**Covered floor track for an industrial robot (seventh axis)**

**Who needs it, and why**
- Machine shops and fabricators who want one six-axis robot to serve several stations in a row.
- Built to order, about 60 a year. Middle of the market: cost matters, but not ahead of life and safety.

**Goals**
- Carry a 600 kg robot with 50 kg on its wrist: 650 kg in all.
- Usable travel of at least 3,500 mm, at up to 2,000 mm/s.
- Cover the whole travel in 4.5 s or less, shuttling without pause.
- Withstand the robot's emergency stop, which tips it across the track with 14 kN m.
- If the controller loses its position at full speed and load, the ends must stop the robot without damage.

**Space and mass**
- Bay: 5.8 m long, 1.0 m wide.
- Robot's mounting face at most 550 mm above the floor.
- At most 1,500 kg without the robot, for the forklift.

**What it mates with**
- Robot foot: four bolt groups on a 424 mm square. The holes differ from arm to arm.
- The robot's own lines travel with it: a 20 mm motor cable, a 12 mm signal cable and a 12 mm air hose. The cables may bend to 7.5 diameters.
- 380 V three-phase supply, 5 kW drive. The amplifier and stop circuit stand in the robot's cabinet.
- Room on the moving part for the user's 5 kg hose holder. The cell's floor cables and a light cable trough run beside the track.

**Environment and service**
- Chips, grinding dust and small dropped parts. People lean on the covers with up to 500 N.
- Uneven concrete floor.
- The drive must be replaceable with the robot in place.

## Design

**What the robot does to the track**

The load is 650 kg. I estimate the carriage with its drive at 390 kg, and the motor's rotor acts like another 140 kg at the track. That makes 1,180 kg to accelerate. A ramp of 2 m/s² takes 1,180 x 2 = 2.4 kN.

The emergency stop sizes the structure. With guide rails 560 mm apart, 14 kN m / 0.56 m = 25 kN goes down on one side and up on the other. Half the weight is 5 kN, so one side sees 30 kN down and the other 20 kN up.

**Rails on the flanks, under a fixed roof**

Rails on top of the beams would be easier to machine. On these beams they would stand only 400 mm apart, and the tipping force would rise to 35 kN a side. Their slots would also open straight above them. I put them on the beams' outer faces, under folded guards.

Bellows would catch chips in their folds and squeeze them on every stroke. Fixed steel covers stay put, and the carriage wraps round them. Only a drive arm and a cable duct pass through the side slot, which strip brushes close.

**The cable loop sets the height**

The 20 mm cable at 7.5 diameters needs a chain radius of 150. From the tray's floor at 42, the chain loop reaches 386. Above it come the cover bearers (400 to 425), the covers (428), the carriage plate (442 to 462) and the robot pads (474). A radius of 200 would put the pads at 574, over the limit.

**A bed stiff between its feet**

Two S235 tubes of 250 x 100 x 6 stand on seven pairs of feet at a pitch of 775. With 30 kN at mid-span, 30 x 0.775 / 4 = 5.8 kN m over 250 cm³ gives 23 MPa and a sag of about 0.05 mm. A 12 mm wall would add some 300 kg, and 1,340 + 300 = 1,640 kg is over the mass limit.

Laser-cut ribs tie the tubes together. Each foot has two anchor holes and an M16 levelling thread. The bed is welded and relieved of stress. All rail and rack seats are then cut in one set-up on a gantry mill, because welding alone can't align five metres of rail.

**Holding a rail that is being lifted**

Two size 30 rails carry six long blocks of 69 kN static rating. I estimate that the emergency stop lifts the worst block with 12.5 kN, while friction under the rail screws holds only 7 to 9 kN. So each rail sits under a milled shoulder 2.5 high, and 10° wedge strips press it up from below with an M5 every 160 mm.

**A carriage corner that stays shut**

The side plates hang from the top plate, so the tipping load tries to open that corner, with an estimated 2.8 kN m. Twelve M12 screws at 45 kN clamp 540 kN. On a 25 mm edge the joint stays shut to 540 x 25 / 6 = 2.25 kN m, which is too little. Each side plate therefore widens to a 40 mm head, good for 3.6 kN m.

The top plate starts at 25 mm. Once the pads are welded on, it is relieved and milled underneath to 20, because a bowed plate would cant the side plates and strain the blocks. The pads are left undrilled for the customer's arm.

**Driving through a slot**

A 50 mm ball screw 5 m long whirls near 500 rpm, and with a lead of 40 it would need 3,000. A module 3 helical rack has no such limit. Its 28-tooth pinion moves 280 mm a turn.

Only 300 mm are free between the beams, and the motor alone is 320 long. It therefore lies along the bed on a right-angle gearbox.

- Speed: 2,000 / 280 x 60 x 10 = 4,290 rpm of the motor's 4,500.
- Rated force: 10.6 N m x 10 x 0.95 / 44.56 mm = 2,260 N. Shuttling needs about 2.4 x √(2 / 3.8) = 1.7 kN rms before friction. A 5:1 gearbox would give only 1,130 N.
- Peak force: 5,650 N, which is 252 N m on a gearbox rated for 260.

The drive hangs from a solid arm of 280 x 40. An eccentric with a throw of 1.5 swings the arm about a dowel. The pinion sits halfway between them, so it moves 0.75 up or down to set the backlash.

**Stopping a runaway**

At 2 m/s the load holds 2,360 J. I estimate 320 J for the two buffers at an end, so buffers alone would take fifteen. The motor brake gives 16 N m x 10 / 44.56 mm = 3,590 N, or 3.04 m/s². It needs 657 mm, plus 120 mm for an assumed 60 ms until it grips: 777 mm.

End switches that far in would leave only about 2,500 mm of travel. I add two slow-down switches that open 791 mm before the buffers, held down by a cam as long as the carriage. While one is open, the amplifier cuts the torque and drops the brake above 0.6 m/s toward that end. Below that speed the buffers take 212 J. In normal work the carriage runs toward an end through its zone at 550 mm/s, and leaves it at the full ramp.

**Cables and grease**

Power, encoder and switch cables plug into a junction box near the middle of the far beam. Power and encoder cables run on through the chain, which has free lanes for the robot's lines. These leave through the duct and a side channel. A felt pinion greases the drive pinion, which carries the grease to the rack, and four nipples feed the blocks.

The robot's 20 mm cable turns twice on the carriage, and needs a radius of 150 each time.
- Into the duct: from the chain's clamp to the duct's near wall there are 130. Screw heads take 8 and half the cable 10, which leaves 112, too little by 38. Moving the chain's end that far would leave about 10 of straight chain at the far buffers, and squeezing them takes 20. So the drive arm has to move, with the duct beside it.
- Out at the window: the cable must swing 19 across the duct to clear the window's edge, and the side channel of 80 lets it swing 47. A channel of 60 would ask for 37 and allow 36.

The thinner lines lie on top of this cable, 32 high together in a duct of 34.

**How sixty a year are made**

Nothing justifies tooling. Plates are laser- or plasma-cut, covers are bent, and bars and tubes are sawn. Milling is kept mostly for seats and joint faces. Rails, racks, gearbox, motor, chain, switches, buffers and brushes are bought.

**Assembly and service**

The order is bed, rails and racks, tray and wiring, block carriers, guards, side plates, drive, chain, covers, top plate. The floor duct is laid last, on site. Shims between carriers and side plates match the carriage to the rails' gauge.

The arm's screws and eccentric are reached from outside, behind the side channel and a side cover. To replace the drive, the fitter unplugs the robot's lines and draws them clear of the side plate, frees the arm there, pushes the carriage off it with the robot on, and removes one top cover and one bearer.

**Check against the brief**

- Payload and emergency stop: rails, beams and corner joint hold by calculation. The floor anchors and the robot's bolts are chosen on site, so the whole is to be tested.
- Travel: met, 3,800 mm in use of 4,066 between buffers.
- Speed: met, with 5% of motor speed in hand.
- Whole travel: met, 3.8 s. The slow zones cost 0.8 s of it.
- Overrun: to be tested. The carriage stops only 14 mm before the buffers. With 100 ms of delay it touches them at about 0.63 m/s, which they take. The amplifier must have safely limited speed, and the motor is ordered with a brake rated for 2.4 kJ in one stop. The end switches open only 16 mm before the buffers and do not stop the carriage by themselves.
- Bay: met, 5,223 long over the screw heads and 943 wide, with the floor duct.
- Mounting height: met, 474.
- Mass: first estimated at 1,180 kg; the pieces as drawn add up to about 1,340 kg. Either meets the limit; to be weighed.
- Robot foot, supply, hose holder and levelling: met, with four pads 185 square at 424 mm, a 5 kW motor for 380 V, an upright bracket with two holes for M8, and an M16 thread in each of the 14 feet.
- Floor cables: met. Loose cables would trip someone, so a duct in four lengths holds them along the whole far side. The trough has the near side to itself, where one bracket ties it.
- Cable bend: met at 150 mm in the chain and at the window. Missed for the 20 mm cable at its fixed turn from the chain into the duct, which has room for only 112 mm. Before release, the drive arm, the duct and its window must sit about 40 mm farther toward the near end, the side channel must be as much shorter, and the ramps that lift the slot's bristles over them must be worked out again, because there they jam in a brush. The model still lacks this change.
- Leaning on covers: the bearers reach about 96 MPa; the sheet is to be tested.
- Dust sealing: to be tested. The brushes will wear.
- Drive replacement with the robot on: to be tested. The layout allows it, once the robot's lines are out of the way.
- Safety of people at the track: open. The carriage passes 14 mm above the covers they lean on, at up to 2 m/s, and the model has no fence. The buyer must be asked for a fenced cell whose gate stops the drive.
- Life: not worked out for rails, rack and gearbox. That needs the buyer's running hours, before release.
- Cost: not costed.

The brief sets no positioning accuracy. The gearbox's 5 arcmin is 0.065 mm at the rack, tooth backlash comes on top, and the arm's twist adds about 0.13 mm at peak force.

design.py (build123d, millimetres) builds the pieces and their assembly, and ends with product, the parts list, where each made piece names the folder of its shop programs. Its other words: bodies: what moves as one, the first standing still; joins: how the copies of a body hold; joints: a tree, each at 0 in the pose drawn; flexible: thin and springy; stops: copies that meet at the end of a range; loops: pins that close a linkage; couples: gears, screws, belts and cables; followers: pushed along until they touch; cables: drawn only; order: each copy with the way it comes from, and how far; show: about six seconds of the product at work; stands: false if it is held, hung or bolted down; mounted: what a wall, door or bench holds; limp: a chain's hinge; bends: pressed aside as the other moves; carries: the load of its use; yearly: how many are made in a year; spec: the ratings, loads, sizes and flows of such a product; drives: what moves each axis; tools: tool points with their payload; unit: two parts of one bought reducer or screw; tolerances: datums, sizes and fits that matter, by piece. Part 1 of 3:

FILE: design.py
import math

from build123d import *


# Covered floor track, the seventh axis of a robot. x runs across the bed, y along it from the near end plate, z up from the floor.

# Screws: coarse pitch, clearance hole, and key size of the socket
PITCH = {2.5: 0.45, 3: 0.5, 4: 0.7, 5: 0.8, 6: 1, 8: 1.25, 10: 1.5, 12: 1.75, 16: 2}
CLEAR = {3: 3.6, 4: 4.5, 5: 5.5, 6: 6.6, 8: 9, 10: 11, 12: 13.5, 16: 17.5}
CAP_HEAD = {2.5: (4.5, 2), 4: (7, 3), 5: (8.5, 4), 6: (10, 5), 8: (13, 6), 10: (16, 8), 12: (18, 10), 16: (24, 14)}  # ISO 4762
SUNK_HEAD = 2.24  # ISO 10642, in diameters
CLINCH_HOLE = 8.7  # M6
PIPE_D, PIPE_PITCH = 13.16, 1.337  # G1/4
DOWEL_FIT = 0.03  # m6 dowels: the piece that keeps them is reamed so much under, the piece that comes off so much over
BEND_R = {2: 2.5, 3: 3.5, 4: 5}  # inside radius for each sheet thickness

# Bed
BED_L = 5160
END_T, END_W, END_LOW_W, END_TOP, END_STEP, END_LOW, END_R = 12, 760, 612, 432, 170, 25, 40
MID = END_T + BED_L / 2
BEAM_W, BEAM_H, BEAM_R = 100, 250, 12
BEAM_WALL = 6
BEAM_OUT, BEAM_LOW = 250, 60
BEAM_IN, BEAM_TOP = BEAM_OUT - BEAM_W, BEAM_LOW + BEAM_H
BEAM_X, BEAM_Z = BEAM_OUT - BEAM_W / 2, BEAM_LOW + BEAM_H / 2
CAP_T = 20
BEAM_L = BED_L - 2 * CAP_T
END_SCREW_X, END_SCREW_PITCH, LOCK_T = 234, 78, 3.5
END_SCREWS = [(x, BEAM_Z + k * END_SCREW_PITCH) for x in (-END_SCREW_X, END_SCREW_X) for k in (-1, 0, 1)]
BUFFER_D, BUFFER_L, BUFFER_BASE, BUFFER_STUD, BUFFER_X, BUFFER_Z = 52, 80, 3, 30, 343, 205

# Feet
FOOT_PITCH, FOOT_L, FOOT_W, FOOT_T, FOOT_OUT = 775, 184, 140, 20, 316
FEET = [MID + k * FOOT_PITCH for k in range(-3, 4)]
ANCHOR_X, ANCHOR_PITCH, ANCHOR_D = 293, 84, 18
RIB_T, GUSSET_OUT, GUSSET_TOP = 12, 276, 170
RIB_Y = (FOOT_L - RIB_T) / 2
EYE_D, EYE_X, EYE_Z = 24, 283, 50  # lashing eye in each gusset
RIB_TOP, WAY_D, WAY_X, WAY_Z = 89, 25, 122, 48  # the ribs between the beams, and their cable holes
RIB_LOW, DIP_X, TRAY_LOW = 6, 92, 40  # they dip in the middle, so that the chain has room for its radius
TROUGH_Y, TROUGH_W, TROUGH_OUT, TROUGH_HOLE = 775, 95, -325, (-37, 47)
TROUGH = [(-200, BEAM_LOW - 1.5), (TROUGH_OUT, BEAM_LOW - 1.5), (TROUGH_OUT, 40)]
DUCT_X, DUCT_W, DUCT_H = 385, 120, 30  # along the whole far side, clear of the trough

# Profile rails of size 30 with long flanged blocks, on the outer faces of the beams
RAIL_W, RAIL_H, RAIL_WAIST, RAIL_PITCH, RAIL_SINK, RAIL_Z = 28, 26, 20.5, 80, 12, 238
RAIL_HOLES = round(BEAM_L / RAIL_PITCH)
BLOCK_H, BLOCK_GAP, BLOCK_W, BLOCK_BODY, BLOCK_FLANGE, BLOCK_L, BLOCK_STEEL = 42, 6, 90, 58, 16, 120.4, 93
BLOCK_HOLES = [(x, y) for x in (-26, 26) for y in (-36, 36)]
BLOCKS = (-373, 0, 373)
SEAT_T, SEAT_LEDGE, SEAT_W = 17, 2.5, 90
SEAT_COUNT = 4  # lengths that the mill's table takes
SEAT_L = BEAM_L / SEAT_COUNT
SEATS = [END_T + CAP_T + (k + 0.5) * SEAT_L for k in range(SEAT_COUNT)]
RAIL_X = BEAM_OUT + SEAT_T

# Wedge strips under the rails
WEDGE_L, WEDGE_W, WEDGE_T, WEDGE_ANGLE, WEDGE_SINK = SEAT_L - 2, 22, 8, 10, 5.2
WEDGE_GRIP, WEDGE_ROOM, WEDGE_RELIEF = 3.5, 1.5, 0.5  # its height on the rail's side, and its gaps to the groove's floor and straight wall
WEDGE_TOP, WEDGE_SLOPE = SEAT_T + WEDGE_GRIP, math.tan(math.radians(WEDGE_ANGLE))
WEDGE_SCREWS = [(2 * RAIL_PITCH * (k - 3.5), -WEDGE_W / 2) for k in range(8)]
GROOVE_FLOOR = WEDGE_TOP - WEDGE_T - WEDGE_ROOM
GROOVE_FOOT = (WEDGE_T + WEDGE_ROOM) * WEDGE_SLOPE - WEDGE_W - RAIL_W / 2  # of the slanted wall, from the rail's centre line

# Helical rack and pinion of module 3
MODULE, TOOTH_PITCH, PINION_TEETH, FELT_TEETH, BACKLASH = 3, 10, 28, 18, 0.2
HELIX = math.acos(MODULE * math.pi / TOOTH_PITCH)
PRESSURE = math.atan(math.tan(math.radians(20)) / math.cos(HELIX))  # in the plane of the wheel
PINION_R, FELT_R = (teeth * TOOTH_PITCH / (2 * math.pi) for teeth in (PINION_TEETH, FELT_TEETH))
RACK_L, RACK_W, RACK_LINE, RACK_LOW, RACK_HOLE_Z, RACK_SINK = 1000, 29, 26, 150, 9, 9
RACKS = [MID + k * RACK_L for k in range(-2, 3)]
RACK_SCREWS = [125 * (k - 3.5) for k in range(8)]
RACK_PINS = (35 - RACK_L / 2, RACK_L / 2 - 35)
RACK_SEAT_W, RACK_SEAT_LOW = 40, 131
RACK_X = SEAT_T - BEAM_IN
PINION_W, PINION_HUB, PINION_WASHER_D, PINION_WASHER_T = 31, 19, 45, 10
PINION_X, PINION_Z = RACK_X - 1, RACK_LOW + RACK_LINE + PINION_R
FELT_Z = PINION_Z + PINION_R + FELT_R

# Covers and guards; their sections are the centre lines of the sheet
SHEET_COUNT = 4  # guards in lengths that the brake takes
SHEET_PITCH = BED_L / SHEET_COUNT
SHEET_L, SHEET_EDGE = SHEET_PITCH - 1, 17.5
SHEETS = [END_T + (k + 0.5) * SHEET_PITCH for k in range(SHEET_COUNT)]
SHEET_ENDS = (SHEET_EDGE - SHEET_PITCH / 2, SHEET_PITCH / 2 - SHEET_EDGE)
COVER_T, COVER_TOP, COVER_OUT, COVER_LOW, COVER_BEVEL, COVER_SCREW_X = 3, 428, 334, 398, 12, 175
COVER_HALF = [(COVER_OUT - 1.5 - COVER_BEVEL, COVER_TOP - 1.5), (COVER_OUT - 1.5, COVER_TOP - 1.5 - COVER_BEVEL), (COVER_OUT - 1.5, COVER_LOW)]
BRUSH_TOP, BRUSH_Z, BRUSH_PLAY, BRUSH_SCREWS = 413, 405, 4, (-600, -200, 200, 600)
BRISTLE_ROOT, BRISTLE_L, BRISTLE_T, BRISTLE_GRIP, BRISTLE_LEAN = 393, 79.5, 1.4, 5, 45  # they lean inward, down to the guard
GUARD_T, GUARD_OUT, GUARD_LOW, GUARD_TOP, GUARD_BEVEL, GUARD_SCREW_Z = 2, 378, 255, 336, 17, 280
GUARD_STEP, GUARD_IN, GUARD_FOOT_X, GUARD_FEET = 246, 216, 228, (-560, 0, 560)  # the flange on the beam
GUARD = [(GUARD_OUT - 1, GUARD_LOW), (GUARD_OUT - 1, GUARD_TOP - 1 - GUARD_BEVEL), (GUARD_OUT - 1 - GUARD_BEVEL, GUARD_TOP - 1), (GUARD_STEP, GUARD_TOP - 1), (GUARD_STEP, BEAM_TOP + 1), (GUARD_IN, BEAM_TOP + 1)]
SUPPORT_T, SUPPORT_OUT, SUPPORT_LOW, SUPPORTS = RIB_T, 355, GUSSET_TOP + SEAT_W, (-400, 400)
CLEAT_LEG, CLEAT_T, CLEAT_L, CLEAT_HOLE = 30, 5, 44, 12
BEARER_L, BEARER_W, BEARER_T, BEARER_SINK = 540, 50, 25, 11
BEARERS = [END_T + k * SHEET_PITCH / 2 for k in range(1, 2 * SHEET_COUNT)]
BEARER_LOW = COVER_TOP - COVER_T - BEARER_T
POST_W, POST_X, POST_SCREWS = 45, 187, (-11.5, 11.5)  # on the far beam only, so that the drive arm passes

# Carriage; lengths along it count from its middle
CAR_Y, CAR_L, CAR_W, CAR_LOW, CAR_TOP, TOP_T = 753, 934, 836, 190, 462, 20
TOP_LOW = CAR_TOP - TOP_T
TRAVEL = (END_T + BUFFER_L + CAR_L / 2 - CAR_Y, END_T + BED_L - BUFFER_L - CAR_L / 2 - CAR_Y)
PAD, PAD_T, PAD_PITCH, ROBOT_Y, ROBOT_HOLE = 185, 12, 424, 134, 160
SKIN_T, SIDE_T, HEAD_W, HEAD_H = 2, 25, 40, 25  # each side plate widens by a haunch into a head, on which the top plate lies
SIDE_OUT = CAR_W / 2 - SKIN_T
SIDE_IN, HEAD_X, HAUNCH = SIDE_OUT - SIDE_T, SIDE_OUT - HEAD_W / 2, HEAD_W - SIDE_T
TOP_SCREWS = [s * y for s in (-1, 1) for y in (22, 62, 309, 340, 371, 435)]
TOP_PINS = (-403, 403)
SPARE_HOLES = [(s * x, y) for s in (-1, 1) for x in (187, 265) for y in (-402, -282)]  # M8, for the user's valves
MAST_Y, MAST_SCREW_X, MAST_SCREW_PITCH, MAST_FOOT, MAST_X = -376, 378, 88, 362, 413
MAST_T, MAST_W, MAST_H, MAST_HEAD_W, MAST_HEAD_H, MAST_HOLE_PITCH, MAST_HOLE_Z = 4, 124, 168, 190, 42, 154, 152
EARTH_AT = (402, 282)
WIPER_L, WIPER_Y, WIPER_H, WIPER_SCREWS = 640, 445, TOP_LOW - COVER_TOP, (-280, 0, 280)
BOLT_Z, BOLT_SINK, SIDE_PINS, NIPPLES, KEY_HOLES = 229, 13, (-373, 373), (-232, 232), (-147, 0, 147)
LOW_BOLT_Z, LOW_BOLTS = 205, (-445, -275, -80, 80, 275, 445)
SIDE_BOLTS = [(x, BOLT_Z) for x in (-415, -310, *KEY_HOLES, 310, 415)] + [(x, LOW_BOLT_Z) for x in LOW_BOLTS]
NIPPLE_HOLE, KEY_HOLE = 26, 14
SKIN_SCREWS = [(-447, 226), (447, 226), (-447, 415), (0, 415), (447, 415)]
WINDOW_Y, WINDOW_Z, WINDOW_L, WINDOW_H = 191, 375, 128, 42
OPENING_Z, OPENING_L, OPENING_H = 372, 134, 54  # in the side plate, behind the window
SKIN_HOLE = (354, 425)
CHANNEL_L, CHANNEL_W, CHANNEL_LOW, CHANNEL_H, CHANNEL_Z, CHANNEL_SCREWS = 566, 80, 340, 47, 366, (-450, 79)
CARRIER_IN, CARRIER_TOP = 334, 250
SHIM_T = 1  # picked from 0.5 to 1.5 to suit the rails' gauge
CARRIER_OUT = SIDE_IN - SHIM_T
CARRIER_WEB, CARRIER_H, CARRIER_PAD, CARRIER_LIP, CARRIER_SEAT = 345, 100, 108, 5, 20
BLOCK_X = RAIL_X + BLOCK_H

# Drive; lengths along the bed count from the pinion
DRIVE_Y, ARM_LOW, ARM_T, ARM_W = -16, 341, 40, 280
ARM_Z = ARM_LOW + ARM_T / 2
ARM_SCREWS, ARM_HOLE, ARM_SINK, ARM_SINK_D = (-75, -45, -15, 15, 45, 75), 15.5, 15, 26
ARM_PIN, PIVOT_Y, PIVOT_PLAY, ECCENTRIC_Y = 12, 124, 4, -124
ECCENTRIC_D, ECCENTRIC_THROW, ECCENTRIC_PLAY, JOURNAL_L, SPIGOT_L, HEXAGON, HEXAGON_L = 24, 1.5, 0.05, 17, 15, 10, 7.5
JOURNAL_Y = ECCENTRIC_Y - ECCENTRIC_THROW
GEAR_X, GEAR_FRAME, GEAR_PILOT, GEAR_CIRCLE, GEAR_AXIS, GEAR_INPUT, GEAR_SHAFT, GEAR_RATIO = -70, 120, 110, 130, 90, 116, 32, 10
GEAR_BEARINGS, INPUT_BEARING = (2, 122), 25
MOUNT_T, MOUNT_W, MOUNT_LOW_W, MOUNT_LOW, MOUNT_KNEE, MOUNT_SINK = 28, 240, 140, -75, 60, 10
MOUNT_TOP, ARM_END = ARM_LOW + ARM_T - PINION_Z, GEAR_X - MOUNT_T
MOUNT_SCREWS, MOUNT_PINS, ARM_EARTH = (-102, -34, 34, 102), (-68, 68), (95, 95)
PINION_KEY_L = 40
MOTOR_FRAME, MOTOR_PILOT, MOTOR_CIRCLE, MOTOR_SHAFT, MOTOR_FLANGE = 130, 110, 145, 24, 12
MOTOR_BODY, MOTOR_BRAKE, MOTOR_L = 235, 280, 320
MOTOR_X = GEAR_X + GEAR_AXIS
PLUG_UP, PLUG_L, PLUG_AT = 88, 55, (-110, -300)
MOTOR_NM, MOTOR_RPM, MOTOR_PEAK, EFFICIENCY = 10.6, 4500, 2.5, 0.95
PASS_W, PASS_WALL, PASS_R, PASS_OUT, PASS_IN, PASS_SCREWS = 120, 3, 6, -385, -100, (-350, -240, -130)  # the cable duct beside the arm
PASS_Y, PASS_FAR = (ARM_W + PASS_W) / 2, ARM_W / 2 + PASS_W
BRACKET_T, BRACKET_OUT, BRACKET_IN, BRACKET_LOBE = 8, -160, 90, 50
LUBE_AT, LUBE_WAY, UNION_D, UNION_HEX = (-105, 436), (-105, 376), 20, 12
PLOUGH_T, PLOUGH_OUT, PLOUGH_W, PLOUGH_RAMP, PLOUGH_SCREWS = 2, -350, 110, 70, [(-252, y) for y in (-120, 0, 120)]
PLOUGH_FLAT = (-ARM_W / 2 - 3, PASS_FAR + 3)
PLOUGH = [(PLOUGH_FLAT[0] - PLOUGH_RAMP, 1), *[(y, ARM_T + PLOUGH_T / 2) for y in PLOUGH_FLAT], (PLOUGH_FLAT[1] + PLOUGH_RAMP, 1)]

# Energy chain, tray and junction box
TRAY_T, TRAY_W, TRAY_H, TRAY_L, TRAY_SCREW_X = 2, 176, 30, 2400, 72
CHAIN_R, CHAIN_H, CHAIN_W, CHAIN_CHEEK, CHAIN_PIN, CHAIN_PITCH, CHAIN_LINKS, CHAIN_MOST = 150, 44, 120, 5, 14, 80, 34, 31
# At the far buffers the loop is 26 short of the end plate, and its bend ends 50 before the moving end.
CHAIN_LYING, CHAIN_SPAN = 265, 1724.3  # as the carriage stands here: the length in the tray, and from end pin to end pin
CHAIN_EAR, CHAIN_SCREW, CHAIN_FOOT, CHAIN_BASE = 70, 36, 22, 8
POWER_D, ENCODER_D, EARTH_D, SIGNAL_D, SIGNAL_PITCH = 13, 9, 5, 4, 5.2
SIGNAL_DROP = 4.5  # the switch gland takes three cables in a row, and two under them
SIGNAL_HOLES = [(k * SIGNAL_PITCH, 0) for k in (-1, 0, 1)] + [(k * SIGNAL_PITCH / 2, SIGNAL_DROP) for k in (-1, 1)]
POWER_X, ENCODER_X, EARTH_X, DIVIDERS = 29, 11, 42, (-10, 19)  # the cables' lanes in the chain
ROBOT_LANES = ((-42, 12), (-23, 20), (-1, 12))  # place and diameter of the robot's air hose, motor cable and signal cable
CHAIN_LOW = TRAY_LOW + TRAY_T + CHAIN_H / 2 + 0.1
CHAIN_TOP, CHAIN_MOVING = CHAIN_LOW + 2 * CHAIN_R, CAR_Y + 299
CHAIN_FIXED = CHAIN_MOVING + CHAIN_SPAN
TRAY_RIBS = [y + RIB_Y for y in FEET[3:]]
TRAY_Y = sum(TRAY_RIBS) / len(TRAY_RIBS)
BOX_Y, BOX_Z, BOX_L, BOX_W, BOX_H, BOX_WALL, LID_T = 2290, 122, 220, 90, 60, 3, 4
BOX_WAYS = (60, 0, -60)  # power, encoder, switches
BOX_EARTH, BEAM_EARTH = (30, 28), BOX_Y + 120
BOX_SCREWS = [(x, y) for x in (-90, 90) for y in (-15, 15)]
LID_SCREWS = [(x, y) for x in (-102, 102) for y in (-37, 37)]
STRIP_AT, STRIP_Z, STRIP_SCREWS, SIGNAL_AT = (-56, -30), 7, (-24, 24), (-36, -22)
GASKET_T, GASKET_ROOM, GASKET_STOP = 2, 1.6, 8  # squeezed by a fifth, until the lid meets the collars

# Limit switches and home sensor
SWITCH_Y, SWITCH_X, SWITCH_Z, LEVER_L, ROLLER_D = 138, 293, 118, 60, 18
SWITCHES = (SWITCH_Y, 2 * MID - SWITCH_Y)
SLOW_SWITCHES = (SWITCHES[0] + FOOT_PITCH, SWITCHES[1] - FOOT_PITCH)  # slow-down switches on the far beam, a braking distance before the buffers
END_TRIP = 16  # from where an end switch opens, at 20 degrees of its lever, to the buffers
SLOW_TRIP = END_TRIP + SLOW_SWITCHES[0] - SWITCHES[0]
SWITCH_W, SWITCH_D, SWITCH_HOLES = 28, 25, [(-10, -20), (10, -66)]
STAND_LOW, STAND_H, STAND_WEB, STAND_SCREW, STAND_SCREWS_Z = 40, 68, 19, 35, (78, 94)
SENSOR_X, SENSOR_Y, SENSOR_TOP, SENSOR_L, SHELF_Z, SHELF_SCREWS_Z = -315, 224, 146, 45, 125, (84, 110)
CAM_T, CAM_DROP, CAM_RAMP, CAM_TOP, CAM_SCREW_Z, CAM_SCREWS = 8, 10, 30, 25, 15, (-449, -150, 150, 449)
CAM_NOTCH_L, CAM_NOTCH_R, CAM_GAP = CARRIER_PAD + 12, 4, 1  # round the carrier's block seats
LEVER_PRESSED = math.degrees(math.acos((CAR_LOW - CAM_DROP - ROLLER_D / 2 - SWITCH_Z) / LEVER_L))
FLAG_W, FLAG_GAP, FLAG_SCREWS = 50, 3, (356, 374)

UP, DOWN, RIGHT, LEFT, AWAY, NEAR = (0, 0, 1), (0, 0, -1), (1, 0, 0), (-1, 0, 0), (0, 1, 0), (0, -1, 0)
ON = (Align.CENTER, Align.CENTER, Align.MIN)
UNDER = (Align.CENTER, Align.CENTER, Align.MAX)


def facing(point, way):
    """A place whose z points that way: the mouth of a hole, or the seat of a screw's head."""
    return Plane(origin=point, z_dir=way).location


def square(circle):
    """Four holes at the corners, on a circle of that diameter."""
    return [(x * circle / math.sqrt(8), y * circle / math.sqrt(8)) for x in (-1, 1) for y in (-1, 1)]


def tapped(d, depth):
    """A blind thread at each current place, drilled three pitches deeper."""
    CounterBoreHole(round(d - PITCH[d], 1) / 2, d / 2, depth, depth + 3 * PITCH[d])


def folded(points, t):
    """The section of a sheet of thickness t, folded along this centre line."""
    normals = [Vector(a[1] - b[1], b[0] - a[0]).normalized() for a, b in zip(points, points[1:])]
    corners = [(Vector(p), (m + n) * t / 2 / (1 + m.dot(n)), m.cross(n).Z) for p, m, n in zip(points, [normals[0], *normals], [*normals, normals[-1]])]
    with BuildSketch(mode=Mode.PRIVATE) as section:
        Polygon(*[p + mitre for p, mitre, _ in corners], *[p - mitre for p, mitre, _ in reversed(corners)], align=None)
        for p, mitre, turn in corners[1:-1]:
            for side in (1, -1):
                fillet(section.vertices().sort_by_distance(p + mitre * side)[0], BEND_R[t] + (0 if side * turn > 0 else t))
    return section.face()


# ---------------------------------------------------------------- the welded bed


def beam_tube():
    with BuildPart() as tube:
        with BuildSketch(Plane.XZ):
            RectangleRounded(BEAM_W, BEAM_H, BEAM_R)
            RectangleRounded(BEAM_W - 2 * BEAM_WALL, BEAM_H - 2 * BEAM_WALL, BEAM_R - BEAM_WALL, mode=Mode.SUBTRACT)
        extrude(amount=BEAM_L / 2, both=True)
    return tube.part


def make_near_beam():
    stands = [(y + way * STAND_SCREW, z) for y, way in zip(SWITCHES, (-1, 1)) for z in STAND_SCREWS_Z]
    shelf = [(SENSOR_Y, z) for z in SHELF_SCREWS_Z]
    with BuildPart() as beam:
        add(beam_tube())
        with Locations(*[(BEAM_X - GUARD_FOOT_X, y + k - MID, BEAM_H / 2) for y in SHEETS for k in GUARD_FEET]):
            Hole(5 / 2, BEAM_R)
        with Locations(*[facing((-BEAM_W / 2, y - MID, z - BEAM_Z), LEFT) for y, z in stands + shelf]):
            Hole(5 / 2, BEAM_R)
    return beam.part


def make_far_beam():
    stands = [(y + way * STAND_SCREW, z) for y, way in zip(SLOW_SWITCHES, (-1, 1)) for z in STAND_SCREWS_Z]
    with BuildPart() as beam:
        add(beam_tube())
        with Locations(*[(GUARD_FOOT_X - BEAM_X, y + k - MID, BEAM_H / 2) for y in SHEETS for k in GUARD_FEET]):
            Hole(5 / 2, BEAM_R)
        with Locations(*[facing((BEAM_W / 2, BOX_Y + y - MID, BOX_Z + z - BEAM_Z), RIGHT) for y, z in BOX_SCREWS]):
            Hole(5 / 2, BEAM_R)
        with Locations(*[facing((BEAM_W / 2, y - MID, z - BEAM_Z), RIGHT) for y, z in stands]):
            Hole(5 / 2, BEAM_R)
        with Locations(*[facing((BEAM_W / 2, BOX_Y + y - MID, BOX_Z - BEAM_Z), RIGHT) for y in BOX_WAYS]):
            Hole(WAY_D / 2, BEAM_R)
        with Locations(facing((BEAM_W / 2, BOX_Y + BOX_EARTH[0] - MID, BOX_Z + BOX_EARTH[1] - BEAM_Z), RIGHT), facing((-BEAM_W / 2, BEAM_EARTH - MID, BOX_Z - BEAM_Z), LEFT)):
            Hole(6 / 2, BEAM_R)
        with Locations(*[facing((-BEAM_W / 2, BOX_Y + y - MID, BOX_Z - BEAM_Z), LEFT) for y in BOX_WAYS]):
            Hole(25 / 2, BEAM_R)  # M25 x 1.5 for the glands
    return beam.part


def make_beam_cap():
    with BuildPart() as cap:
        with BuildSketch():
            RectangleRounded(BEAM_W, BEAM_H, BEAM_R)
        extrude(amount=CAP_T)
        with Locations((END_SCREW_X - BEAM_X, 0, CAP_T)), GridLocations(1, END_SCREW_PITCH, 1, 3):
            Hole(16 / 2)
    return cap.part


def make_cross_rib():
    half = [(BEAM_IN + 5, RIB_LOW), (BEAM_IN + 20, FOOT_T), (FOOT_OUT, FOOT_T), (FOOT_OUT, FOOT_T + 4), (GUSSET_OUT, GUSSET_TOP), (BEAM_OUT, GUSSET_TOP), (BEAM_OUT, BEAM_LOW),
            (BEAM_IN, BEAM_LOW), (BEAM_IN, RIB_TOP), (DIP_X + 10, RIB_TOP), (DIP_X, TRAY_LOW)]
    with BuildPart() as rib:
        with BuildSketch():
            Polygon(*half, *[(-x, z) for x, z in reversed(half)], align=None)
            with Locations((-EYE_X, EYE_Z), (EYE_X, EYE_Z)):
                Circle(EYE_D / 2, mode=Mode.SUBTRACT)
            with Locations((-WAY_X, WAY_Z), (WAY_X, WAY_Z)):
                Circle(WAY_D / 2, mode=Mode.SUBTRACT)
        extrude(amount=RIB_T)
        with Locations(*[facing((x, TRAY_LOW, RIB_T / 2), AWAY) for x in (-TRAY_SCREW_X, TRAY_SCREW_X)]):
            tapped(5, 10)
    return rib.part


def make_foot_plate():
    with BuildPart() as foot:
        Box(FOOT_W, FOOT_L, FOOT_T, align=(Align.MAX, Align.CENTER, Align.MIN))
        with Locations((ANCHOR_X - FOOT_OUT, 0, FOOT_T)):
            Hole(16 / 2)  # M16 for the levelling screw
            with GridLocations(1, ANCHOR_PITCH, 1, 2):
                Hole(ANCHOR_D / 2)
    return foot.part


def make_foot_web():
    with BuildPart() as web:
        Box(FOOT_L - 2 * RIB_T, BEAM_LOW - FOOT_T, RIB_T, align=(Align.CENTER, Align.MIN, Align.MIN))
    return web.part


def make_rail_seat():
    """The rail's centre line is the x axis. The shoulder over it takes the lift of the robot's tipping moment, and the groove under it takes the wedge."""
    low, top, wall = GUSSET_TOP - RAIL_Z, SEAT_T + SEAT_LEDGE, WEDGE_RELIEF - RAIL_W / 2
    groove = [(wall, SEAT_T), (wall, GROOVE_FLOOR), (GROOVE_FOOT, GROOVE_FLOOR), (GROOVE_FOOT - (top - GROOVE_FLOOR) * WEDGE_SLOPE, top)]
    with BuildPart() as seat:
        with BuildSketch(Plane.YZ):
            Polygon((low, 0), (low + SEAT_W, 0), (low + SEAT_W, top), (RAIL_W / 2, top), (RAIL_W / 2, SEAT_T), *groove, (low, top), align=None)
        extrude(amount=SEAT_L / 2, both=True)
        with Locations((0, 0, SEAT_T)), GridLocations(RAIL_PITCH, 1, RAIL_HOLES // SEAT_COUNT, 1):
            Hole(8 / 2)
        with Locations((0, -RAIL_W / 2, GROOVE_FLOOR)), Locations(*WEDGE_SCREWS):
            Hole(5 / 2)
    return seat.part


def make_rail_wedge():
    """Its straight side, y = 0, presses the rail against the shoulder. It locks itself, so the rail's load can't drive it out."""
    with BuildPart() as wedge:
        with BuildSketch(Plane.YZ):
            Polygon((0, 0), (-WEDGE_W, 0), (WEDGE_T * WEDGE_SLOPE - WEDGE_W, -WEDGE_T), (0, -WEDGE_T), align=None)
        extrude(amount=WEDGE_L / 2, both=True)
        with Locations(*WEDGE_SCREWS):
            CounterBoreHole(CLEAR[5] / 2, 10 / 2, WEDGE_SINK)
    return wedge.part


def make_rack_seat():
    """The rack's back rests on the ledge at y = 0."""
    low = RACK_SEAT_LOW - RACK_LOW
    with BuildPart() as seat:
        with BuildSketch(Plane.YZ):
            Polygon((low, 0), (low + RACK_SEAT_W, 0), (low + RACK_SEAT_W, SEAT_T), (0, SEAT_T), (0, SEAT_T + SEAT_LEDGE), (low, SEAT_T + SEAT_LEDGE), align=None)
        extrude(amount=RACK_L / 2, both=True)
        with Locations(*[(x, RACK_HOLE_Z, SEAT_T) for x in RACK_SCREWS]):
            Hole(8 / 2)
        with Locations(*[(x, RACK_HOLE_Z, SEAT_T) for x in RACK_PINS]):
            Hole((8 - DOWEL_FIT) / 2)
    return seat.part


def make_cover_post():
    with BuildPart() as post:
        Box(POST_W, BEARER_W, BEARER_LOW - BEAM_TOP, align=UNDER)
        with Locations(*[(x, 0) for x in POST_SCREWS]):
            tapped(10, 24)
    return post.part


def make_guard_support():
    """Stands on the rail seat, reaches out over the blocks and their carriers, and bears the guard."""
    top = GUARD_TOP - GUARD_T
    with BuildPart() as support:
        with BuildSketch():
            Polygon((BEAM_OUT, SUPPORT_LOW), (BEAM_OUT + 10, SUPPORT_LOW), (BEAM_OUT + 40, top - 36), (SUPPORT_OUT, top - 12), (SUPPORT_OUT, top), (BEAM_OUT, top), align=None)
        extrude(amount=SUPPORT_T)
    return support.part


def make_trough_bracket():
    with BuildPart() as bracket:
        with BuildSketch(Plane.XZ):
            add(folded(TROUGH, 3))
        extrude(amount=TROUGH_W / 2, both=True)
        with Locations(facing((TROUGH_OUT, *TROUGH_HOLE), LEFT)):
            Hole(CLEAR[6] / 2, 3)
    return bracket.part


# ---------------------------------------------------------------- ends, covers and guards


def make_end_plate():
    half = [(END_LOW_W / 2, END_LOW), (END_LOW_W / 2, END_STEP), (END_W / 2, END_STEP), (END_W / 2, END_TOP)]
    cleats = [(GUARD_OUT - GUARD_T - SHEET_EDGE, GUARD_SCREW_Z + k) for k in (-CLEAT_HOLE, CLEAT_HOLE)]
    cleats += [(COVER_SCREW_X + k, COVER_TOP - COVER_T - SHEET_EDGE) for k in (-CLEAT_HOLE, CLEAT_HOLE)]
    with BuildPart() as plate:
        with BuildSketch() as outline:
            Polygon(*half, *[(-x, z) for x, z in reversed(half)], align=None)
            fillet(outline.vertices().group_by(Axis.Y)[-1], END_R)
            fillet(outline.vertices().filter_by_position(Axis.Y, END_LOW, END_STEP), 5)
        extrude(amount=END_T)
        with Locations(*END_SCREWS):
            Hole(CLEAR[16] / 2)
        with Locations((-BUFFER_X, BUFFER_Z), (BUFFER_X, BUFFER_Z)):
            Hole(CLEAR[12] / 2)
        with Locations(*[(s * x, z) for s in (-1, 1) for x, z in cleats]):
            Hole(5 / 2)
    return plate.part


def make_cleat():
    """An angle along z: the leg on x lies on the end plate, the leg on y carries the sheet."""
    with BuildPart() as cleat:
        with BuildSketch():
            Polygon((0, 0), (CLEAT_LEG, 0), (CLEAT_LEG, CLEAT_T), (CLEAT_T, CLEAT_T), (CLEAT_T, CLEAT_LEG), (0, CLEAT_LEG), align=None)
        extrude(amount=CLEAT_L / 2, both=True)
        with Locations(*[facing((SHEET_EDGE, 0, z), NEAR) for z in (-CLEAT_HOLE, CLEAT_HOLE)]):
            Hole(CLEAR[5] / 2, CLEAT_T)
        with Locations(*[facing((0, SHEET_EDGE, z), LEFT) for z in (-CLEAT_HOLE, 0, CLEAT_HOLE)]):
            Hole(5 / 2, CLEAT_T)
    return cleat.part


def make_cover_bearer():
    with BuildPart() as bearer:
        Box(BEARER_L, BEARER_W, BEARER_T, align=ON)
        with Locations(*[(POST_X + x, 0, BEARER_T) for x in POST_SCREWS]):
            CounterBoreHole(CLEAR[10] / 2, 18 / 2, BEARER_SINK)
        with Locations((0, 0, BEARER_T)), GridLocations(2 * COVER_SCREW_X, 2 * SHEET_EDGE, 2, 2):
            tapped(5, 10)
    return bearer.part


def make_top_cover():
    with BuildPart() as cover:
        with BuildSketch(Plane.XZ):
            add(folded([*[(-x, z) for x, z in reversed(COVER_HALF)], *COVER_HALF], COVER_T))
        extrude(amount=SHEET_L / 2, both=True)
        with Locations(*[(x, y, COVER_TOP) for x in (-COVER_SCREW_X, COVER_SCREW_X) for y in SHEET_ENDS]):
            Hole(CLEAR[6] / 2, COVER_T)
        with Locations(*[facing((s * COVER_OUT, y, BRUSH_Z), (s, 0, 0)) for s in (-1, 1) for y in BRUSH_SCREWS]):
            Hole(3 / 2, COVER_T)
    return cover.part


def make_side_guard():
    with BuildPart() as guard:
        with BuildSketch(Plane.XZ):
            add(folded(GUARD, GUARD_T))
        extrude(amount=SHEET_L / 2, both=True)
        with Locations(*[(GUARD_FOOT_X, y, BEAM_TOP) for y in GUARD_FEET]):
            Hole(CLEAR[6] / 2, GUARD_T)
        with Locations(*[facing((GUARD_OUT, y, GUARD_SCREW_Z + k), RIGHT) for y in SHEET_ENDS for k in (-CLEAT_HOLE, CLEAT_HOLE)]):
            Hole(CLEAR[6] / 2, GUARD_T)
    return guard.part


def make_guard_splice():
    with BuildPart() as splice:
        with BuildSketch():
            RectangleRounded(2 * CLEAT_LEG, CLEAT_L, 3)
        extrude(amount=CLEAT_T)
        with GridLocations(2 * SHEET_EDGE, 2 * CLEAT_HOLE, 2, 2):
            Hole(5 / 2)
    return splice.part


def channel(width, height, t):
    """The section of a channel that lies on y = 0."""
    x = (width - t) / 2
    return folded([(-x, height), (-x, t / 2), (x, t / 2), (x, height)], t)


def make_chain_tray():
    with BuildPart() as tray:
        with BuildSketch(Plane.XZ):
            add(channel(TRAY_W, TRAY_H, TRAY_T))
        extrude(amount=TRAY_L / 2, both=True)
        with Locations(*[(x, y - TRAY_Y) for x in (-TRAY_SCREW_X, TRAY_SCREW_X) for y in TRAY_RIBS]):
            Hole(CLEAR[6] / 2, TRAY_T)
        with Locations(*[(x, CHAIN_FIXED - CHAIN_SCREW - TRAY_Y) for x in (-CHAIN_EAR, CHAIN_EAR)]):
            Hole(CLINCH_HOLE / 2, TRAY_T)
    return tray.part


def make_floor_duct():
    with BuildPart() as duct:
        with BuildSketch(Plane.XZ):
            add(channel(DUCT_W, DUCT_H, 2))
        extrude(amount=SHEET_L / 2, both=True)
        with GridLocations(1, SHEET_L - 100, 1, 2):
            Hole(CLEAR[8] / 2, 2)  # for floor screws
    return duct.part


def switch_stand(way):
    """A Z that holds a limit switch off the beam; its foot points that way along the bed."""
    out = BEAM_OUT - SWITCH_X
    with BuildPart() as stand:
        with BuildSketch(Plane.XY.offset(STAND_LOW)):
            add(folded([(-1.5, way * (STAND_SCREW + 10)), (-1.5, way * STAND_WEB), (out + 1.5, way * STAND_WEB), (out + 1.5, -way * STAND_WEB)], 3))
        extrude(amount=STAND_H, dir=UP)
        with Locations(*[facing((0, way * STAND_SCREW, z), LEFT) for z in STAND_SCREWS_Z]):
            Hole(CLEAR[5] / 2, 3)
        with Locations(*[facing((out, -y, SWITCH_Z + z), LEFT) for y, z in SWITCH_HOLES]):
            Hole(CLEAR[4] / 2, 3)
    return stand.part


def make_near_switch_stand():
    return switch_stand(-1)


def make_far_switch_stand():
    return switch_stand(1)


def make_sensor_shelf():
    """Its back lies on the beam at x = 0, and a folded cheek stands against the beam under it."""
    reach, half, top = SENSOR_X + BEAM_OUT, 16, SHELF_Z - 1.5
    with BuildPart() as shelf:
        with BuildSketch(Plane.XZ):
            add(folded([(-1.5, SHELF_SCREWS_Z[0] - 9), (-1.5, top), (reach - half, top)], 3))
        extrude(amount=half, both=True)
        with BuildSketch(Plane.YZ.offset(-8)):
            add(folded([(-half - 6, top - 42), (-half - 6, top), (0, top)], 3))
        extrude(amount=50, dir=LEFT)
        with Locations((0, -half - 6, top - 42)):
            Box(8, 3, 20, align=(Align.MAX, Align.CENTER, Align.MIN))
        with BuildSketch(Plane.XZ.offset(half)):
            Polygon((-58, top - 14), (-58, top - 42), (-30, top - 42), align=None)
        extrude(amount=10, dir=NEAR, mode=Mode.SUBTRACT)
        with Locations((reach, 0, SHELF_Z)):
            Hole(12.5 / 2, 3)
        with Locations(*[facing((0, 0, z), LEFT) for z in SHELF_SCREWS_Z]):
            Hole(CLEAR[5] / 2, 3)
    return shelf.part


def make_connector_plate():
    with BuildPart() as plate:
        with BuildSketch():
            RectangleRounded(BOX_L, BOX_W, 6)
        extrude(amount=LID_T)
        with Locations(*LID_SCREWS):
            Hole(CLEAR[5] / 2)
        with Locations(*[(x, 0) for x in BOX_WAYS[:2]]):
            Hole(25 / 2)  # M25 x 1.5 for the M23 sockets
        with Locations(SIGNAL_AT):
            Hole(16 / 2)  # M16 x 1.5 for the M12 socket
    return plate.part


# ---------------------------------------------------------------- the carriage


def make_top_plate():
    """Relieved of stress once the pads are welded on. Its underside is then milled flat within 0.05, so that it doesn't cant the side plates and their blocks."""
    masts = [(s * MAST_SCREW_X, MAST_Y + k * MAST_SCREW_PITCH / 2) for s in (-1, 1) for k in (-1, 1)]
    with BuildPart() as plate:
        with BuildSketch():
            RectangleRounded(CAR_W, CAR_L, 2)
            with Locations((0, ROBOT_Y)):
                Circle(ROBOT_HOLE / 2, mode=Mode.SUBTRACT)
        extrude(amount=TOP_T)
        with Locations(*[(x, y, TOP_T) for x in (-HEAD_X, HEAD_X) for y in TOP_SCREWS]):
            CounterSinkHole(CLEAR[12] / 2, SUNK_HEAD * 12 / 2, counter_sink_angle=90)
        with Locations(*[(x, y) for x in (-HEAD_X, HEAD_X) for y in TOP_PINS]):
            Hole((10 + DOWEL_FIT) / 2)
        with Locations(EARTH_AT):
            Hole(10 / 2)
        with Locations(*SPARE_HOLES, *masts):
            Hole(8 / 2)
        with Locations(*[facing((x, y, 0), DOWN) for x in WIPER_SCREWS for y in (-WIPER_Y, WIPER_Y)]):
            tapped(5, 10)
    return plate.part


def make_robot_pad():
    """Faced after welding. The holes for the robot's foot are drilled on site, to suit the arm."""
    with BuildPart() as pad:
        with BuildSketch():
            RectangleRounded(PAD, PAD, 3)
        extrude(amount=PAD_T)
    return pad.part


def side_outline(stock):
    """x runs along the carriage, y is the height over the floor; stock is left on both long edges."""
    with BuildSketch() as outline:
        with Locations((0, CAR_LOW - stock)):
            Rectangle(CAR_L, TOP_LOW - CAR_LOW + 2 * stock, align=(Align.CENTER, Align.MIN))
        with Locations((-WINDOW_Y, OPENING_Z)):
            RectangleRounded(OPENING_L, OPENING_H, 12, mode=Mode.SUBTRACT)
    return outline.sketch


def make_side_plate():
    """z points outward from the inner face, which seats the block carrier and, on the near side, the drive arm."""
    arm_screws = [(-DRIVE_Y - y, ARM_Z, SIDE_T) for y in ARM_SCREWS]
    pivot, middle = (-DRIVE_Y - PIVOT_Y, ARM_Z), HEAD_X - SIDE_IN
    with BuildPart() as plate:
        extrude(side_outline(0), amount=SIDE_T, dir=UP)
        with BuildSketch(Plane.YZ):
            Polygon((TOP_LOW, 0), (TOP_LOW - HEAD_H - HAUNCH, 0), (TOP_LOW - HEAD_H, -HAUNCH), (TOP_LOW, -HAUNCH), align=None)
        extrude(amount=CAR_L / 2, both=True)
        with Locations(*[(x, y, SIDE_T) for x, y in SIDE_BOLTS]):
            CounterBoreHole(CLEAR[12] / 2, 20 / 2, BOLT_SINK)
        with Locations(*[(x, BOLT_Z) for x in SIDE_PINS]):
            Hole((10 + DOWEL_FIT) / 2, SIDE_T)
        with Locations(*[(x, BOLT_Z) for x in NIPPLES]):
            Hole(25 / 2, SIDE_T)
        with Locations(*[(x, y, SIDE_T) for x, y in SKIN_SCREWS]):
            tapped(5, 10)
        with Locations(*[(-y, CHANNEL_Z, SIDE_T) for y in CHANNEL_SCREWS]):
            tapped(6, 13)
        with Locations(*[facing((x, TOP_LOW, middle), AWAY) for x in TOP_SCREWS]):
            tapped(12, 23)
        with Locations(*[facing((x, TOP_LOW, middle), AWAY) for x in TOP_PINS]):
            CounterBoreHole(9.8 / 2, (10 - DOWEL_FIT) / 2, 22, 24)
        with Locations(*arm_screws):
            CounterBoreHole(ARM_HOLE / 2, ARM_SINK_D / 2, ARM_SINK)
        with Locations((*pivot, SIDE_T)):
            Hole(20 / 2, ARM_SINK)
        with BuildSketch():
            with Locations(pivot):
                SlotCenterToCenter(PIVOT_PLAY, ARM_PIN + DOWEL_FIT)
        extrude(amount=SIDE_T, mode=Mode.SUBTRACT)
        with Locations((-DRIVE_Y - JOURNAL_Y, ARM_Z)):
            Hole(ECCENTRIC_D / 2, SIDE_T)
    return plate.part


def make_block_carrier():
    """x runs along the carriage, y is the height over the floor, z = 0 is the seat of the blocks."""
    inner, web, outer = (x - BLOCK_X for x in (CARRIER_IN, CARRIER_WEB, CARRIER_OUT))
    top, lip = CAR_LOW + CARRIER_H, RAIL_Z + BLOCK_W / 2
    with BuildPart() as carrier:
        with BuildSketch(Plane.YZ):
            Polygon((CAR_LOW, inner), (top, inner), (top, web), (CARRIER_TOP, web), (CARRIER_TOP, outer), (CAR_LOW, outer), align=None)
        extrude(amount=CAR_L / 2, both=True)
        with BuildSketch(*[Plane.YZ.offset(x) for x in BLOCKS]):
            Polygon((CAR_LOW, 0), (lip, 0), (lip, -CARRIER_LIP), (top, -CARRIER_LIP), (top, inner), (CAR_LOW, inner), align=None)
        extrude(amount=CARRIER_PAD / 2, both=True)
        with Locations(*[(x + u, RAIL_Z + v, outer) for x in BLOCKS for u, v in BLOCK_HOLES]):
            CounterBoreHole(CLEAR[10] / 2, 18 / 2, outer - CARRIER_SEAT)
        with Locations(*[(x, y, outer) for x, y in SIDE_BOLTS]):
            tapped(12, 26)
        with Locations(*[(x, BOLT_Z, outer) for x in SIDE_PINS]):
            CounterBoreHole(9.8 / 2, (10 - DOWEL_FIT) / 2, 22, 24)
        with Locations(*[(x, BOLT_Z, outer) for x in NIPPLES]):
            CounterBoreHole(7 / 2, 8 / 2, 10)  # M8 x 1, and the way of the grease
        with Locations(*[facing((x, BOLT_Z, inner), DOWN) for x in NIPPLES]):
            Hole(8 / 2, 10)
        with Locations(*[facing((x, CAR_LOW + CAM_SCREW_Z, inner), DOWN) for x in CAM_SCREWS]):
            tapped(5, 10)
        with Locations(*[facing((BLOCKS[-1], CAR_LOW, x - BLOCK_X), NEAR) for x in FLAG_SCREWS]):
            tapped(5, 11)
    return carrier.part


def make_carrier_shim():
    with BuildPart() as shim:
        with BuildSketch():
            with Locations((0, CAR_LOW)):
                Rectangle(CAR_L, CARRIER_TOP - CAR_LOW, align=(Align.CENTER, Align.MIN))
        extrude(amount=SHIM_T)
        with Locations(*SIDE_BOLTS):
            Hole(CLEAR[12] / 2, SHIM_T)
        for d, places in ((CLEAR[10], SIDE_PINS), (NIPPLE_HOLE, NIPPLES)):
            with Locations(*[(x, BOLT_Z) for x in places]):
                Hole(d / 2, SHIM_T)
    return shim.part


def make_side_cover():
    with BuildPart() as cover:
        with BuildSketch():
            with Locations((0, CAR_LOW)):
                RectangleRounded(CAR_L, TOP_LOW - CAR_LOW - 2, 2, align=(Align.CENTER, Align.MIN))
            with Locations((-WINDOW_Y, WINDOW_Z)):
                RectangleRounded(WINDOW_L, WINDOW_H, 10, mode=Mode.SUBTRACT)
        extrude(amount=SKIN_T)
        with Locations(*[(x, BOLT_Z) for x in NIPPLES]):
            Hole(NIPPLE_HOLE / 2, SKIN_T)
        with Locations(*[(x, BOLT_Z) for x in KEY_HOLES]):
            Hole(KEY_HOLE / 2, SKIN_T)
        with Locations(*SKIN_SCREWS, SKIN_HOLE):
            Hole(CLEAR[5] / 2, SKIN_T)
        with Locations(*[(-y, CHANNEL_Z) for y in CHANNEL_SCREWS]):
            Hole(CLEAR[6] / 2, SKIN_T)
    return cover.part


def make_side_channel():
    """Takes the robot's cables from the window to the near end of the carriage."""
    with BuildPart() as trough:
        with BuildSketch(Plane.XZ):
            add(channel(CHANNEL_W, CHANNEL_H, 3))
        extrude(amount=CHANNEL_L, dir=AWAY)
        fillet(trough.edges().filter_by(Axis.X).group_by(Axis.Z)[-1], 8)
        with Locations(*[facing((CHANNEL_W / 2, y + CAR_L / 2, CHANNEL_Z - CHANNEL_LOW), RIGHT) for y in CHANNEL_SCREWS]):
            Hole(CLEAR[6] / 2, 3)
        with Locations(*[facing((-CHANNEL_W / 2, y + CAR_L / 2, CHANNEL_Z - CHANNEL_LOW), LEFT) for y in CHANNEL_SCREWS]):
            Hole(7 / 2, 3)  # the key passes here
    return trough.part


def make_upright_bracket():
    with BuildPart() as mast:
        with BuildSketch(Plane.XZ):
            add(folded([(MAST_FOOT - MAST_X, MAST_T / 2), (0, MAST_T / 2), (0, MAST_H)], MAST_T))
        extrude(amount=MAST_W / 2, both=True)
        with BuildSketch(Plane.YZ):
            with Locations((0, MAST_H - MAST_HEAD_H / 2)):
                RectangleRounded(MAST_HEAD_W, MAST_HEAD_H, 10)
        extrude(amount=MAST_T / 2, both=True)
        with Locations(*[facing((0, k * MAST_HOLE_PITCH / 2, MAST_HOLE_Z), RIGHT) for k in (-1, 1)]):
            Hole(CLEAR[8] / 2, MAST_T)
        with Locations((MAST_SCREW_X - MAST_X, 0)), GridLocations(1, MAST_SCREW_PITCH, 1, 2):
            Hole(CLEAR[8] / 2, MAST_T)
    return mast.part


def make_limit_cam():
    """As long as the carriage, so that it holds a lever down all the way into the buffers. x runs along the carriage, y up from its lower edge."""
    end, ramp = CAR_L / 2, CAM_DROP / math.tan(math.radians(CAM_RAMP))
    with BuildPart() as cam:
        with BuildSketch():
            Polygon((-end, 0), (ramp - end, -CAM_DROP), (end - ramp, -CAM_DROP), (end, 0), (end, CAM_TOP), (-end, CAM_TOP), align=None)
            with Locations(*[(x, -CAM_GAP) for x in BLOCKS]):
                RectangleRounded(CAM_NOTCH_L, CARRIER_H, CAM_NOTCH_R, align=(Align.CENTER, Align.MIN), mode=Mode.SUBTRACT)
        extrude(amount=CAM_T)
        with Locations(*[(x, CAM_SCREW_Z) for x in CAM_SCREWS]):
            Hole(CLEAR[5] / 2)
    return cam.part


def make_home_flag():
    low = SENSOR_TOP + FLAG_GAP - CAR_LOW + 1.5
    with BuildPart() as flag:
        with BuildSketch(Plane.XZ):
            add(folded([(-FLAG_SCREWS[1] - 9, -1.5), (SENSOR_X - 23, -1.5), (SENSOR_X - 23, low), (SENSOR_X + 12, low)], 3))
        extrude(amount=FLAG_W / 2, both=True)
        with Locations(*[(-x, 0) for x in FLAG_SCREWS]):
            Hole(CLEAR[5] / 2, 3)
    return flag.part

# ---------------------------------------------------------------- the drive bracket


def make_drive_arm():
    """Reaches in through the slot. Its two ends are milled parallel: one is screwed to the side plate, and the other carries the gearbox plate."""
    with BuildPart() as arm:
        with Locations((-SIDE_IN, 0, 0)):
            Box(SIDE_IN + ARM_END, ARM_W, ARM_T, align=(Align.MIN, Align.CENTER, Align.MIN))
        with Locations(*[facing((-SIDE_IN, y, ARM_T / 2), LEFT) for y in ARM_SCREWS], *[facing((ARM_END, y, ARM_T / 2), RIGHT) for y in MOUNT_SCREWS]):
            tapped(12, 25)
        with Locations(*[facing((-SIDE_IN, y, ARM_T / 2), LEFT) for y in (ECCENTRIC_Y, PIVOT_Y)]):
            CounterBoreHole((ARM_PIN - 0.2) / 2, (ARM_PIN - DOWEL_FIT) / 2, 22, 24)
        with Locations(*[facing((ARM_END, y, ARM_T / 2), RIGHT) for y in MOUNT_PINS]):
            CounterBoreHole(9.8 / 2, (10 - DOWEL_FIT) / 2, 22, 24)
        with Locations(*[facing((x, ARM_W / 2, ARM_T / 2), AWAY) for x in PASS_SCREWS]):
            tapped(8, 15)
        with Locations(*[(x, y, ARM_T) for x, y in PLOUGH_SCREWS]):
            tapped(5, 10)
    return arm.part


def make_mesh_eccentric():
    """Turns in the side plate, and its spigot swings the arm about the pivot dowel: the pinion rises or sinks by half the throw, and stays square.
    The backlash is set from outside with the arm screws eased, and they then lock it."""
    with BuildPart() as eccentric:
        Cylinder((ECCENTRIC_D - ECCENTRIC_PLAY) / 2, JOURNAL_L, align=ON)
        chamfer(eccentric.edges().group_by(Axis.Z)[0], 0.5)
        with Locations((ECCENTRIC_THROW, 0, 0)):
            Cylinder((ARM_PIN - DOWEL_FIT - ECCENTRIC_PLAY) / 2, SPIGOT_L, align=UNDER)
        chamfer(eccentric.edges().group_by(Axis.Z)[0], 0.5)
        with BuildSketch(Plane.XY.offset(JOURNAL_L)):
            RegularPolygon(HEXAGON / 2, 6, major_radius=False)
        extrude(amount=HEXAGON_L)
    return eccentric.part


def make_gearbox_plate():
    """The origin lies on the pinion's axis; the arm seats on the lower face, and the gearbox on the upper."""
    half = [(MOUNT_LOW_W / 2, MOUNT_LOW), (MOUNT_W / 2, MOUNT_KNEE), (MOUNT_W / 2, MOUNT_TOP)]
    with BuildPart() as plate:
        with BuildSketch() as outline:
            Polygon(*half, *[(-x, y) for x, y in reversed(half)], align=None)
            fillet(outline.vertices(), 8)
        extrude(amount=MOUNT_T)
        with Locations((0, 0, MOUNT_T)):
            CounterSinkHole(GEAR_PILOT / 2, GEAR_PILOT / 2 + 0.8, counter_sink_angle=90)  # H7 for the gearbox's pilot
        with Locations(*[facing((x, y, 0), DOWN) for x, y in square(GEAR_CIRCLE)]):
            CounterBoreHole(CLEAR[8] / 2, 15 / 2, MOUNT_SINK)
        with Locations(*[(x, ARM_Z - PINION_Z, MOUNT_T) for x in MOUNT_SCREWS]):
            CounterBoreHole(CLEAR[12] / 2, 20 / 2, BOLT_SINK)
        with Locations(*[(x, ARM_Z - PINION_Z) for x in MOUNT_PINS]):
            Hole((10 + DOWEL_FIT) / 2)
        with Locations((0, PINION_R + FELT_R)):
            Hole(12 / 2)
        with Locations((*ARM_EARTH, MOUNT_T)):
            tapped(6, 16)
    return plate.part


def make_cable_duct():
    """Leads the robot's cables through the slot, from the chain's end to the window. Its mouths are deburred."""
    with BuildPart() as duct:
        with BuildSketch(Plane.YZ.offset(PASS_OUT)):
            RectangleRounded(PASS_W, ARM_T, PASS_R)
            RectangleRounded(PASS_W - 2 * PASS_WALL, ARM_T - 2 * PASS_WALL, PASS_R - PASS_WALL, mode=Mode.SUBTRACT)
        extrude(amount=PASS_IN - PASS_OUT)
        with Locations(*[facing((x, -PASS_W / 2, 0), NEAR) for x in PASS_SCREWS]):
            Hole(CLEAR[8] / 2, PASS_R)
        with Locations(*[facing((x, PASS_W / 2, 0), AWAY) for x in PASS_SCREWS]):
            Hole(15 / 2, PASS_R)  # the screws and their key pass here
    return duct.part


def make_chain_bracket():
    """Welded under the duct's mouth. It carries the chain's end, and holds the lubricator near the far end of the carriage, where a hand reaches it."""
    screws = CHAIN_MOVING - CHAIN_SCREW - CAR_Y - DRIVE_Y
    near, far, (x, y), lobe = ARM_W / 2 + 10, screws + CHAIN_FOOT / 2, LUBE_AT, BRACKET_LOBE / 2
    with BuildPart() as bracket:
        with BuildSketch() as outline:
            Polygon((BRACKET_OUT, near), (BRACKET_IN, near), (BRACKET_IN, far), (x + lobe, far), (x + lobe, y + lobe), (x - lobe, y + lobe), (BRACKET_OUT, far), align=None)
            fillet(outline.vertices(), 8)
        extrude(amount=BRACKET_T)
        with Locations((-CHAIN_EAR, screws), (CHAIN_EAR, screws)):
            Hole(6 / 2)
        with Locations(LUBE_AT):
            Hole(UNION_D / 2)  # M20 x 1.5
        with Locations(LUBE_WAY):
            Hole(12 / 2)
    return bracket.part


def make_brush_plough():
    """Lies over arm and duct; its ramps lift the bristles, and let them down again."""
    with BuildPart() as plough:
        with BuildSketch(Plane.YZ.offset(PLOUGH_OUT)):
            add(folded(PLOUGH, PLOUGH_T))
        extrude(amount=PLOUGH_W, dir=RIGHT)
        with Locations(*[(x, y, ARM_T) for x, y in PLOUGH_SCREWS]):
            Hole(CLEAR[5] / 2, PLOUGH_T)
    return plough.part


def make_pinion_washer():
    with BuildPart() as washer:
        Cylinder(PINION_WASHER_D / 2, PINION_WASHER_T, align=ON)
        with Locations((0, 0, PINION_WASHER_T)):
            CounterSinkHole(CLEAR[12] / 2, SUNK_HEAD * 12 / 2, counter_sink_angle=90)
    return washer.part


# ---------------------------------------------------------------- bought: guides and gearing


def rail_section(play):
    w, n, h = RAIL_W / 2 + play, RAIL_WAIST / 2 + play, RAIL_H
    half = [(w, -play), (w, h * 0.45), (n, h * 0.58), (n, h * 0.68), (w, h * 0.8), (w, h * 0.95 + play), (w - h * 0.05, h + play)]
    return [*half, *[(-x, z) for x, z in reversed(half)]]


def make_profile_rail():
    with BuildPart() as rail:
        with BuildSketch(Plane.YZ):
            Polygon(*rail_section(0), align=None)
        extrude(amount=BEAM_L / 2, both=True)
        with Locations((0, 0, RAIL_H)), GridLocations(RAIL_PITCH, 1, RAIL_HOLES, 1):
            CounterBoreHole(CLEAR[8] / 2, 14 / 2, RAIL_SINK, RAIL_H)
    return rail.part


def make_guide_block():
    with BuildPart() as block:
        with Locations((0, 0, BLOCK_H)):
            Box(BLOCK_STEEL, BLOCK_BODY, BLOCK_H - BLOCK_GAP, align=UNDER)
            Box(BLOCK_STEEL, BLOCK_W, BLOCK_FLANGE, align=UNDER)
        chamfer(block.edges().filter_by(Axis.X).group_by(Axis.Z)[-1], 0.8)
        with Locations((0, 0, BLOCK_GAP)):
            Box(BLOCK_L, BLOCK_BODY - 2, BLOCK_H - BLOCK_GAP - 2, align=ON)  # end caps with their seals
        with BuildSketch(Plane.YZ):
            Polygon(*rail_section(0.15), align=None)
        extrude(amount=BLOCK_L, both=True, mode=Mode.SUBTRACT)
        with Locations(*[(x, y, BLOCK_H) for x, y in BLOCK_HOLES]):
            Hole(10 / 2, BLOCK_FLANGE)
    return block.part


def make_rack():
    """Along x, its back on y = 0, its seat on z = 0."""
    slant, flank = math.tan(HELIX), math.tan(PRESSURE)
    tip, root = TOOTH_PITCH / 4 - MODULE * flank, TOOTH_PITCH / 4 + 1.25 * MODULE * flank
    top, low = RACK_LINE + MODULE, RACK_LINE - 1.25 * MODULE
    count = round(RACK_L / TOOTH_PITCH / 2) + 2
    middles = [k * TOOTH_PITCH - slant * RACK_W / 2 for k in range(count, -count - 1, -1)]
    teeth = [(x + u, v) for x in middles for u, v in ((root, low), (tip, top), (-tip, top), (-root, low))]
    with BuildPart() as rack:
        with BuildSketch():
            Polygon(*teeth, (teeth[-1][0], 0), (teeth[0][0], 0), align=None)
        extrude(amount=RACK_W / math.cos(HELIX), dir=(math.sin(HELIX), 0, math.cos(HELIX)))
        Box(RACK_L, 3 * top, 3 * RACK_W, mode=Mode.INTERSECT)
        with Locations(*[(x, RACK_HOLE_Z, RACK_W) for x in RACK_SCREWS]):
            CounterBoreHole(10 / 2, 15 / 2, RACK_SINK, RACK_W)
        with Locations(*[(x, RACK_HOLE_Z) for x in RACK_PINS]):
            Hole(8 / 2, RACK_W)
    return rack.part


def helical_wheel(teeth, width, hand, first):
    """An involute wheel on z = 0; half way up, a tooth points at the angle first. hand: 1 right, -1 left."""
    pitch = teeth * TOOTH_PITCH / (2 * math.pi)
    base, tip, root = pitch * math.cos(PRESSURE), pitch + MODULE, pitch - 1.25 * MODULE
    twist = hand * math.degrees(width * math.tan(HELIX) / pitch)

    def half(r):
        lean = math.acos(min(base / r, 1))
        return math.degrees((TOOTH_PITCH / 2 - BACKLASH) / (2 * pitch) + math.tan(PRESSURE) - PRESSURE - math.tan(lean) + lean)

    def at(r, angle):
        return Vector(r, 0).rotate(Axis.Z, angle)

    radii = [base + (tip - base) * (k / 5) ** 1.5 for k in range(6)]
    with BuildSketch() as section:
        with BuildLine():
            for k in range(teeth):
                a = first - twist / 2 + k * 360 / teeth
                rise, fall = ([at(r, a + s * half(r)) for r in radii] for s in (-1, 1))
                Line(at(root, a - half(base)), rise[0])
                Spline(*rise)
                Line(rise[-1], fall[-1])
                Spline(*reversed(fall))
                Polyline(fall[0], at(root, a + half(base)), at(root, a + 360 / teeth - half(base)))
        make_face()
    return Solid.extrude_linear_with_rotation(section.face(), (0, 0, 0), (0, 0, width), twist)


def make_pinion():
    with BuildPart() as pinion:
        add(helical_wheel(PINION_TEETH, PINION_W, 1, -90))
        with Locations((0, 0, PINION_W)):
            Cylinder(50 / 2, PINION_HUB, align=ON)
        with Locations((0, 0, PINION_W + PINION_HUB)):
            CounterSinkHole(GEAR_SHAFT / 2, GEAR_SHAFT / 2 + 0.5, counter_sink_angle=90)
        Box(10, GEAR_SHAFT / 2 + 3.3, 200, align=(Align.CENTER, Align.MIN, Align.CENTER), mode=Mode.SUBTRACT)  # DIN 6885 keyway
    return pinion.part


def make_felt_pinion():
    with BuildPart() as wheel:
        add(helical_wheel(FELT_TEETH, RACK_W, -1, -90 + 180 / FELT_TEETH))
        Hole(12.1 / 2)
    return wheel.part


def make_felt_axle():
    """Hollow, M12 in the gearbox plate, whose face is z = 0; the grease tube pushes into its tail."""
    collar = GEAR_X - MOUNT_T - RACK_X - RACK_W - 0.3
    head = -collar - RACK_W - 0.6
    with BuildPart() as axle:
        with BuildSketch(Plane.XZ):
            Polygon((0, head - 3), (10, head - 3), (10, head), (6, head), (6, 16), (4.5, 16), (4.5, 30), (2, 30), (2, head + 12), (0, head + 12), align=None)
        revolve()
        with BuildSketch():
            RegularPolygon(19 / 2, 6, major_radius=False)
            Circle(2, mode=Mode.SUBTRACT)
        extrude(amount=-collar)
        with Locations(facing((0, 0, head + 15), RIGHT)):
            Hole(3 / 2, 10)
    return axle.part
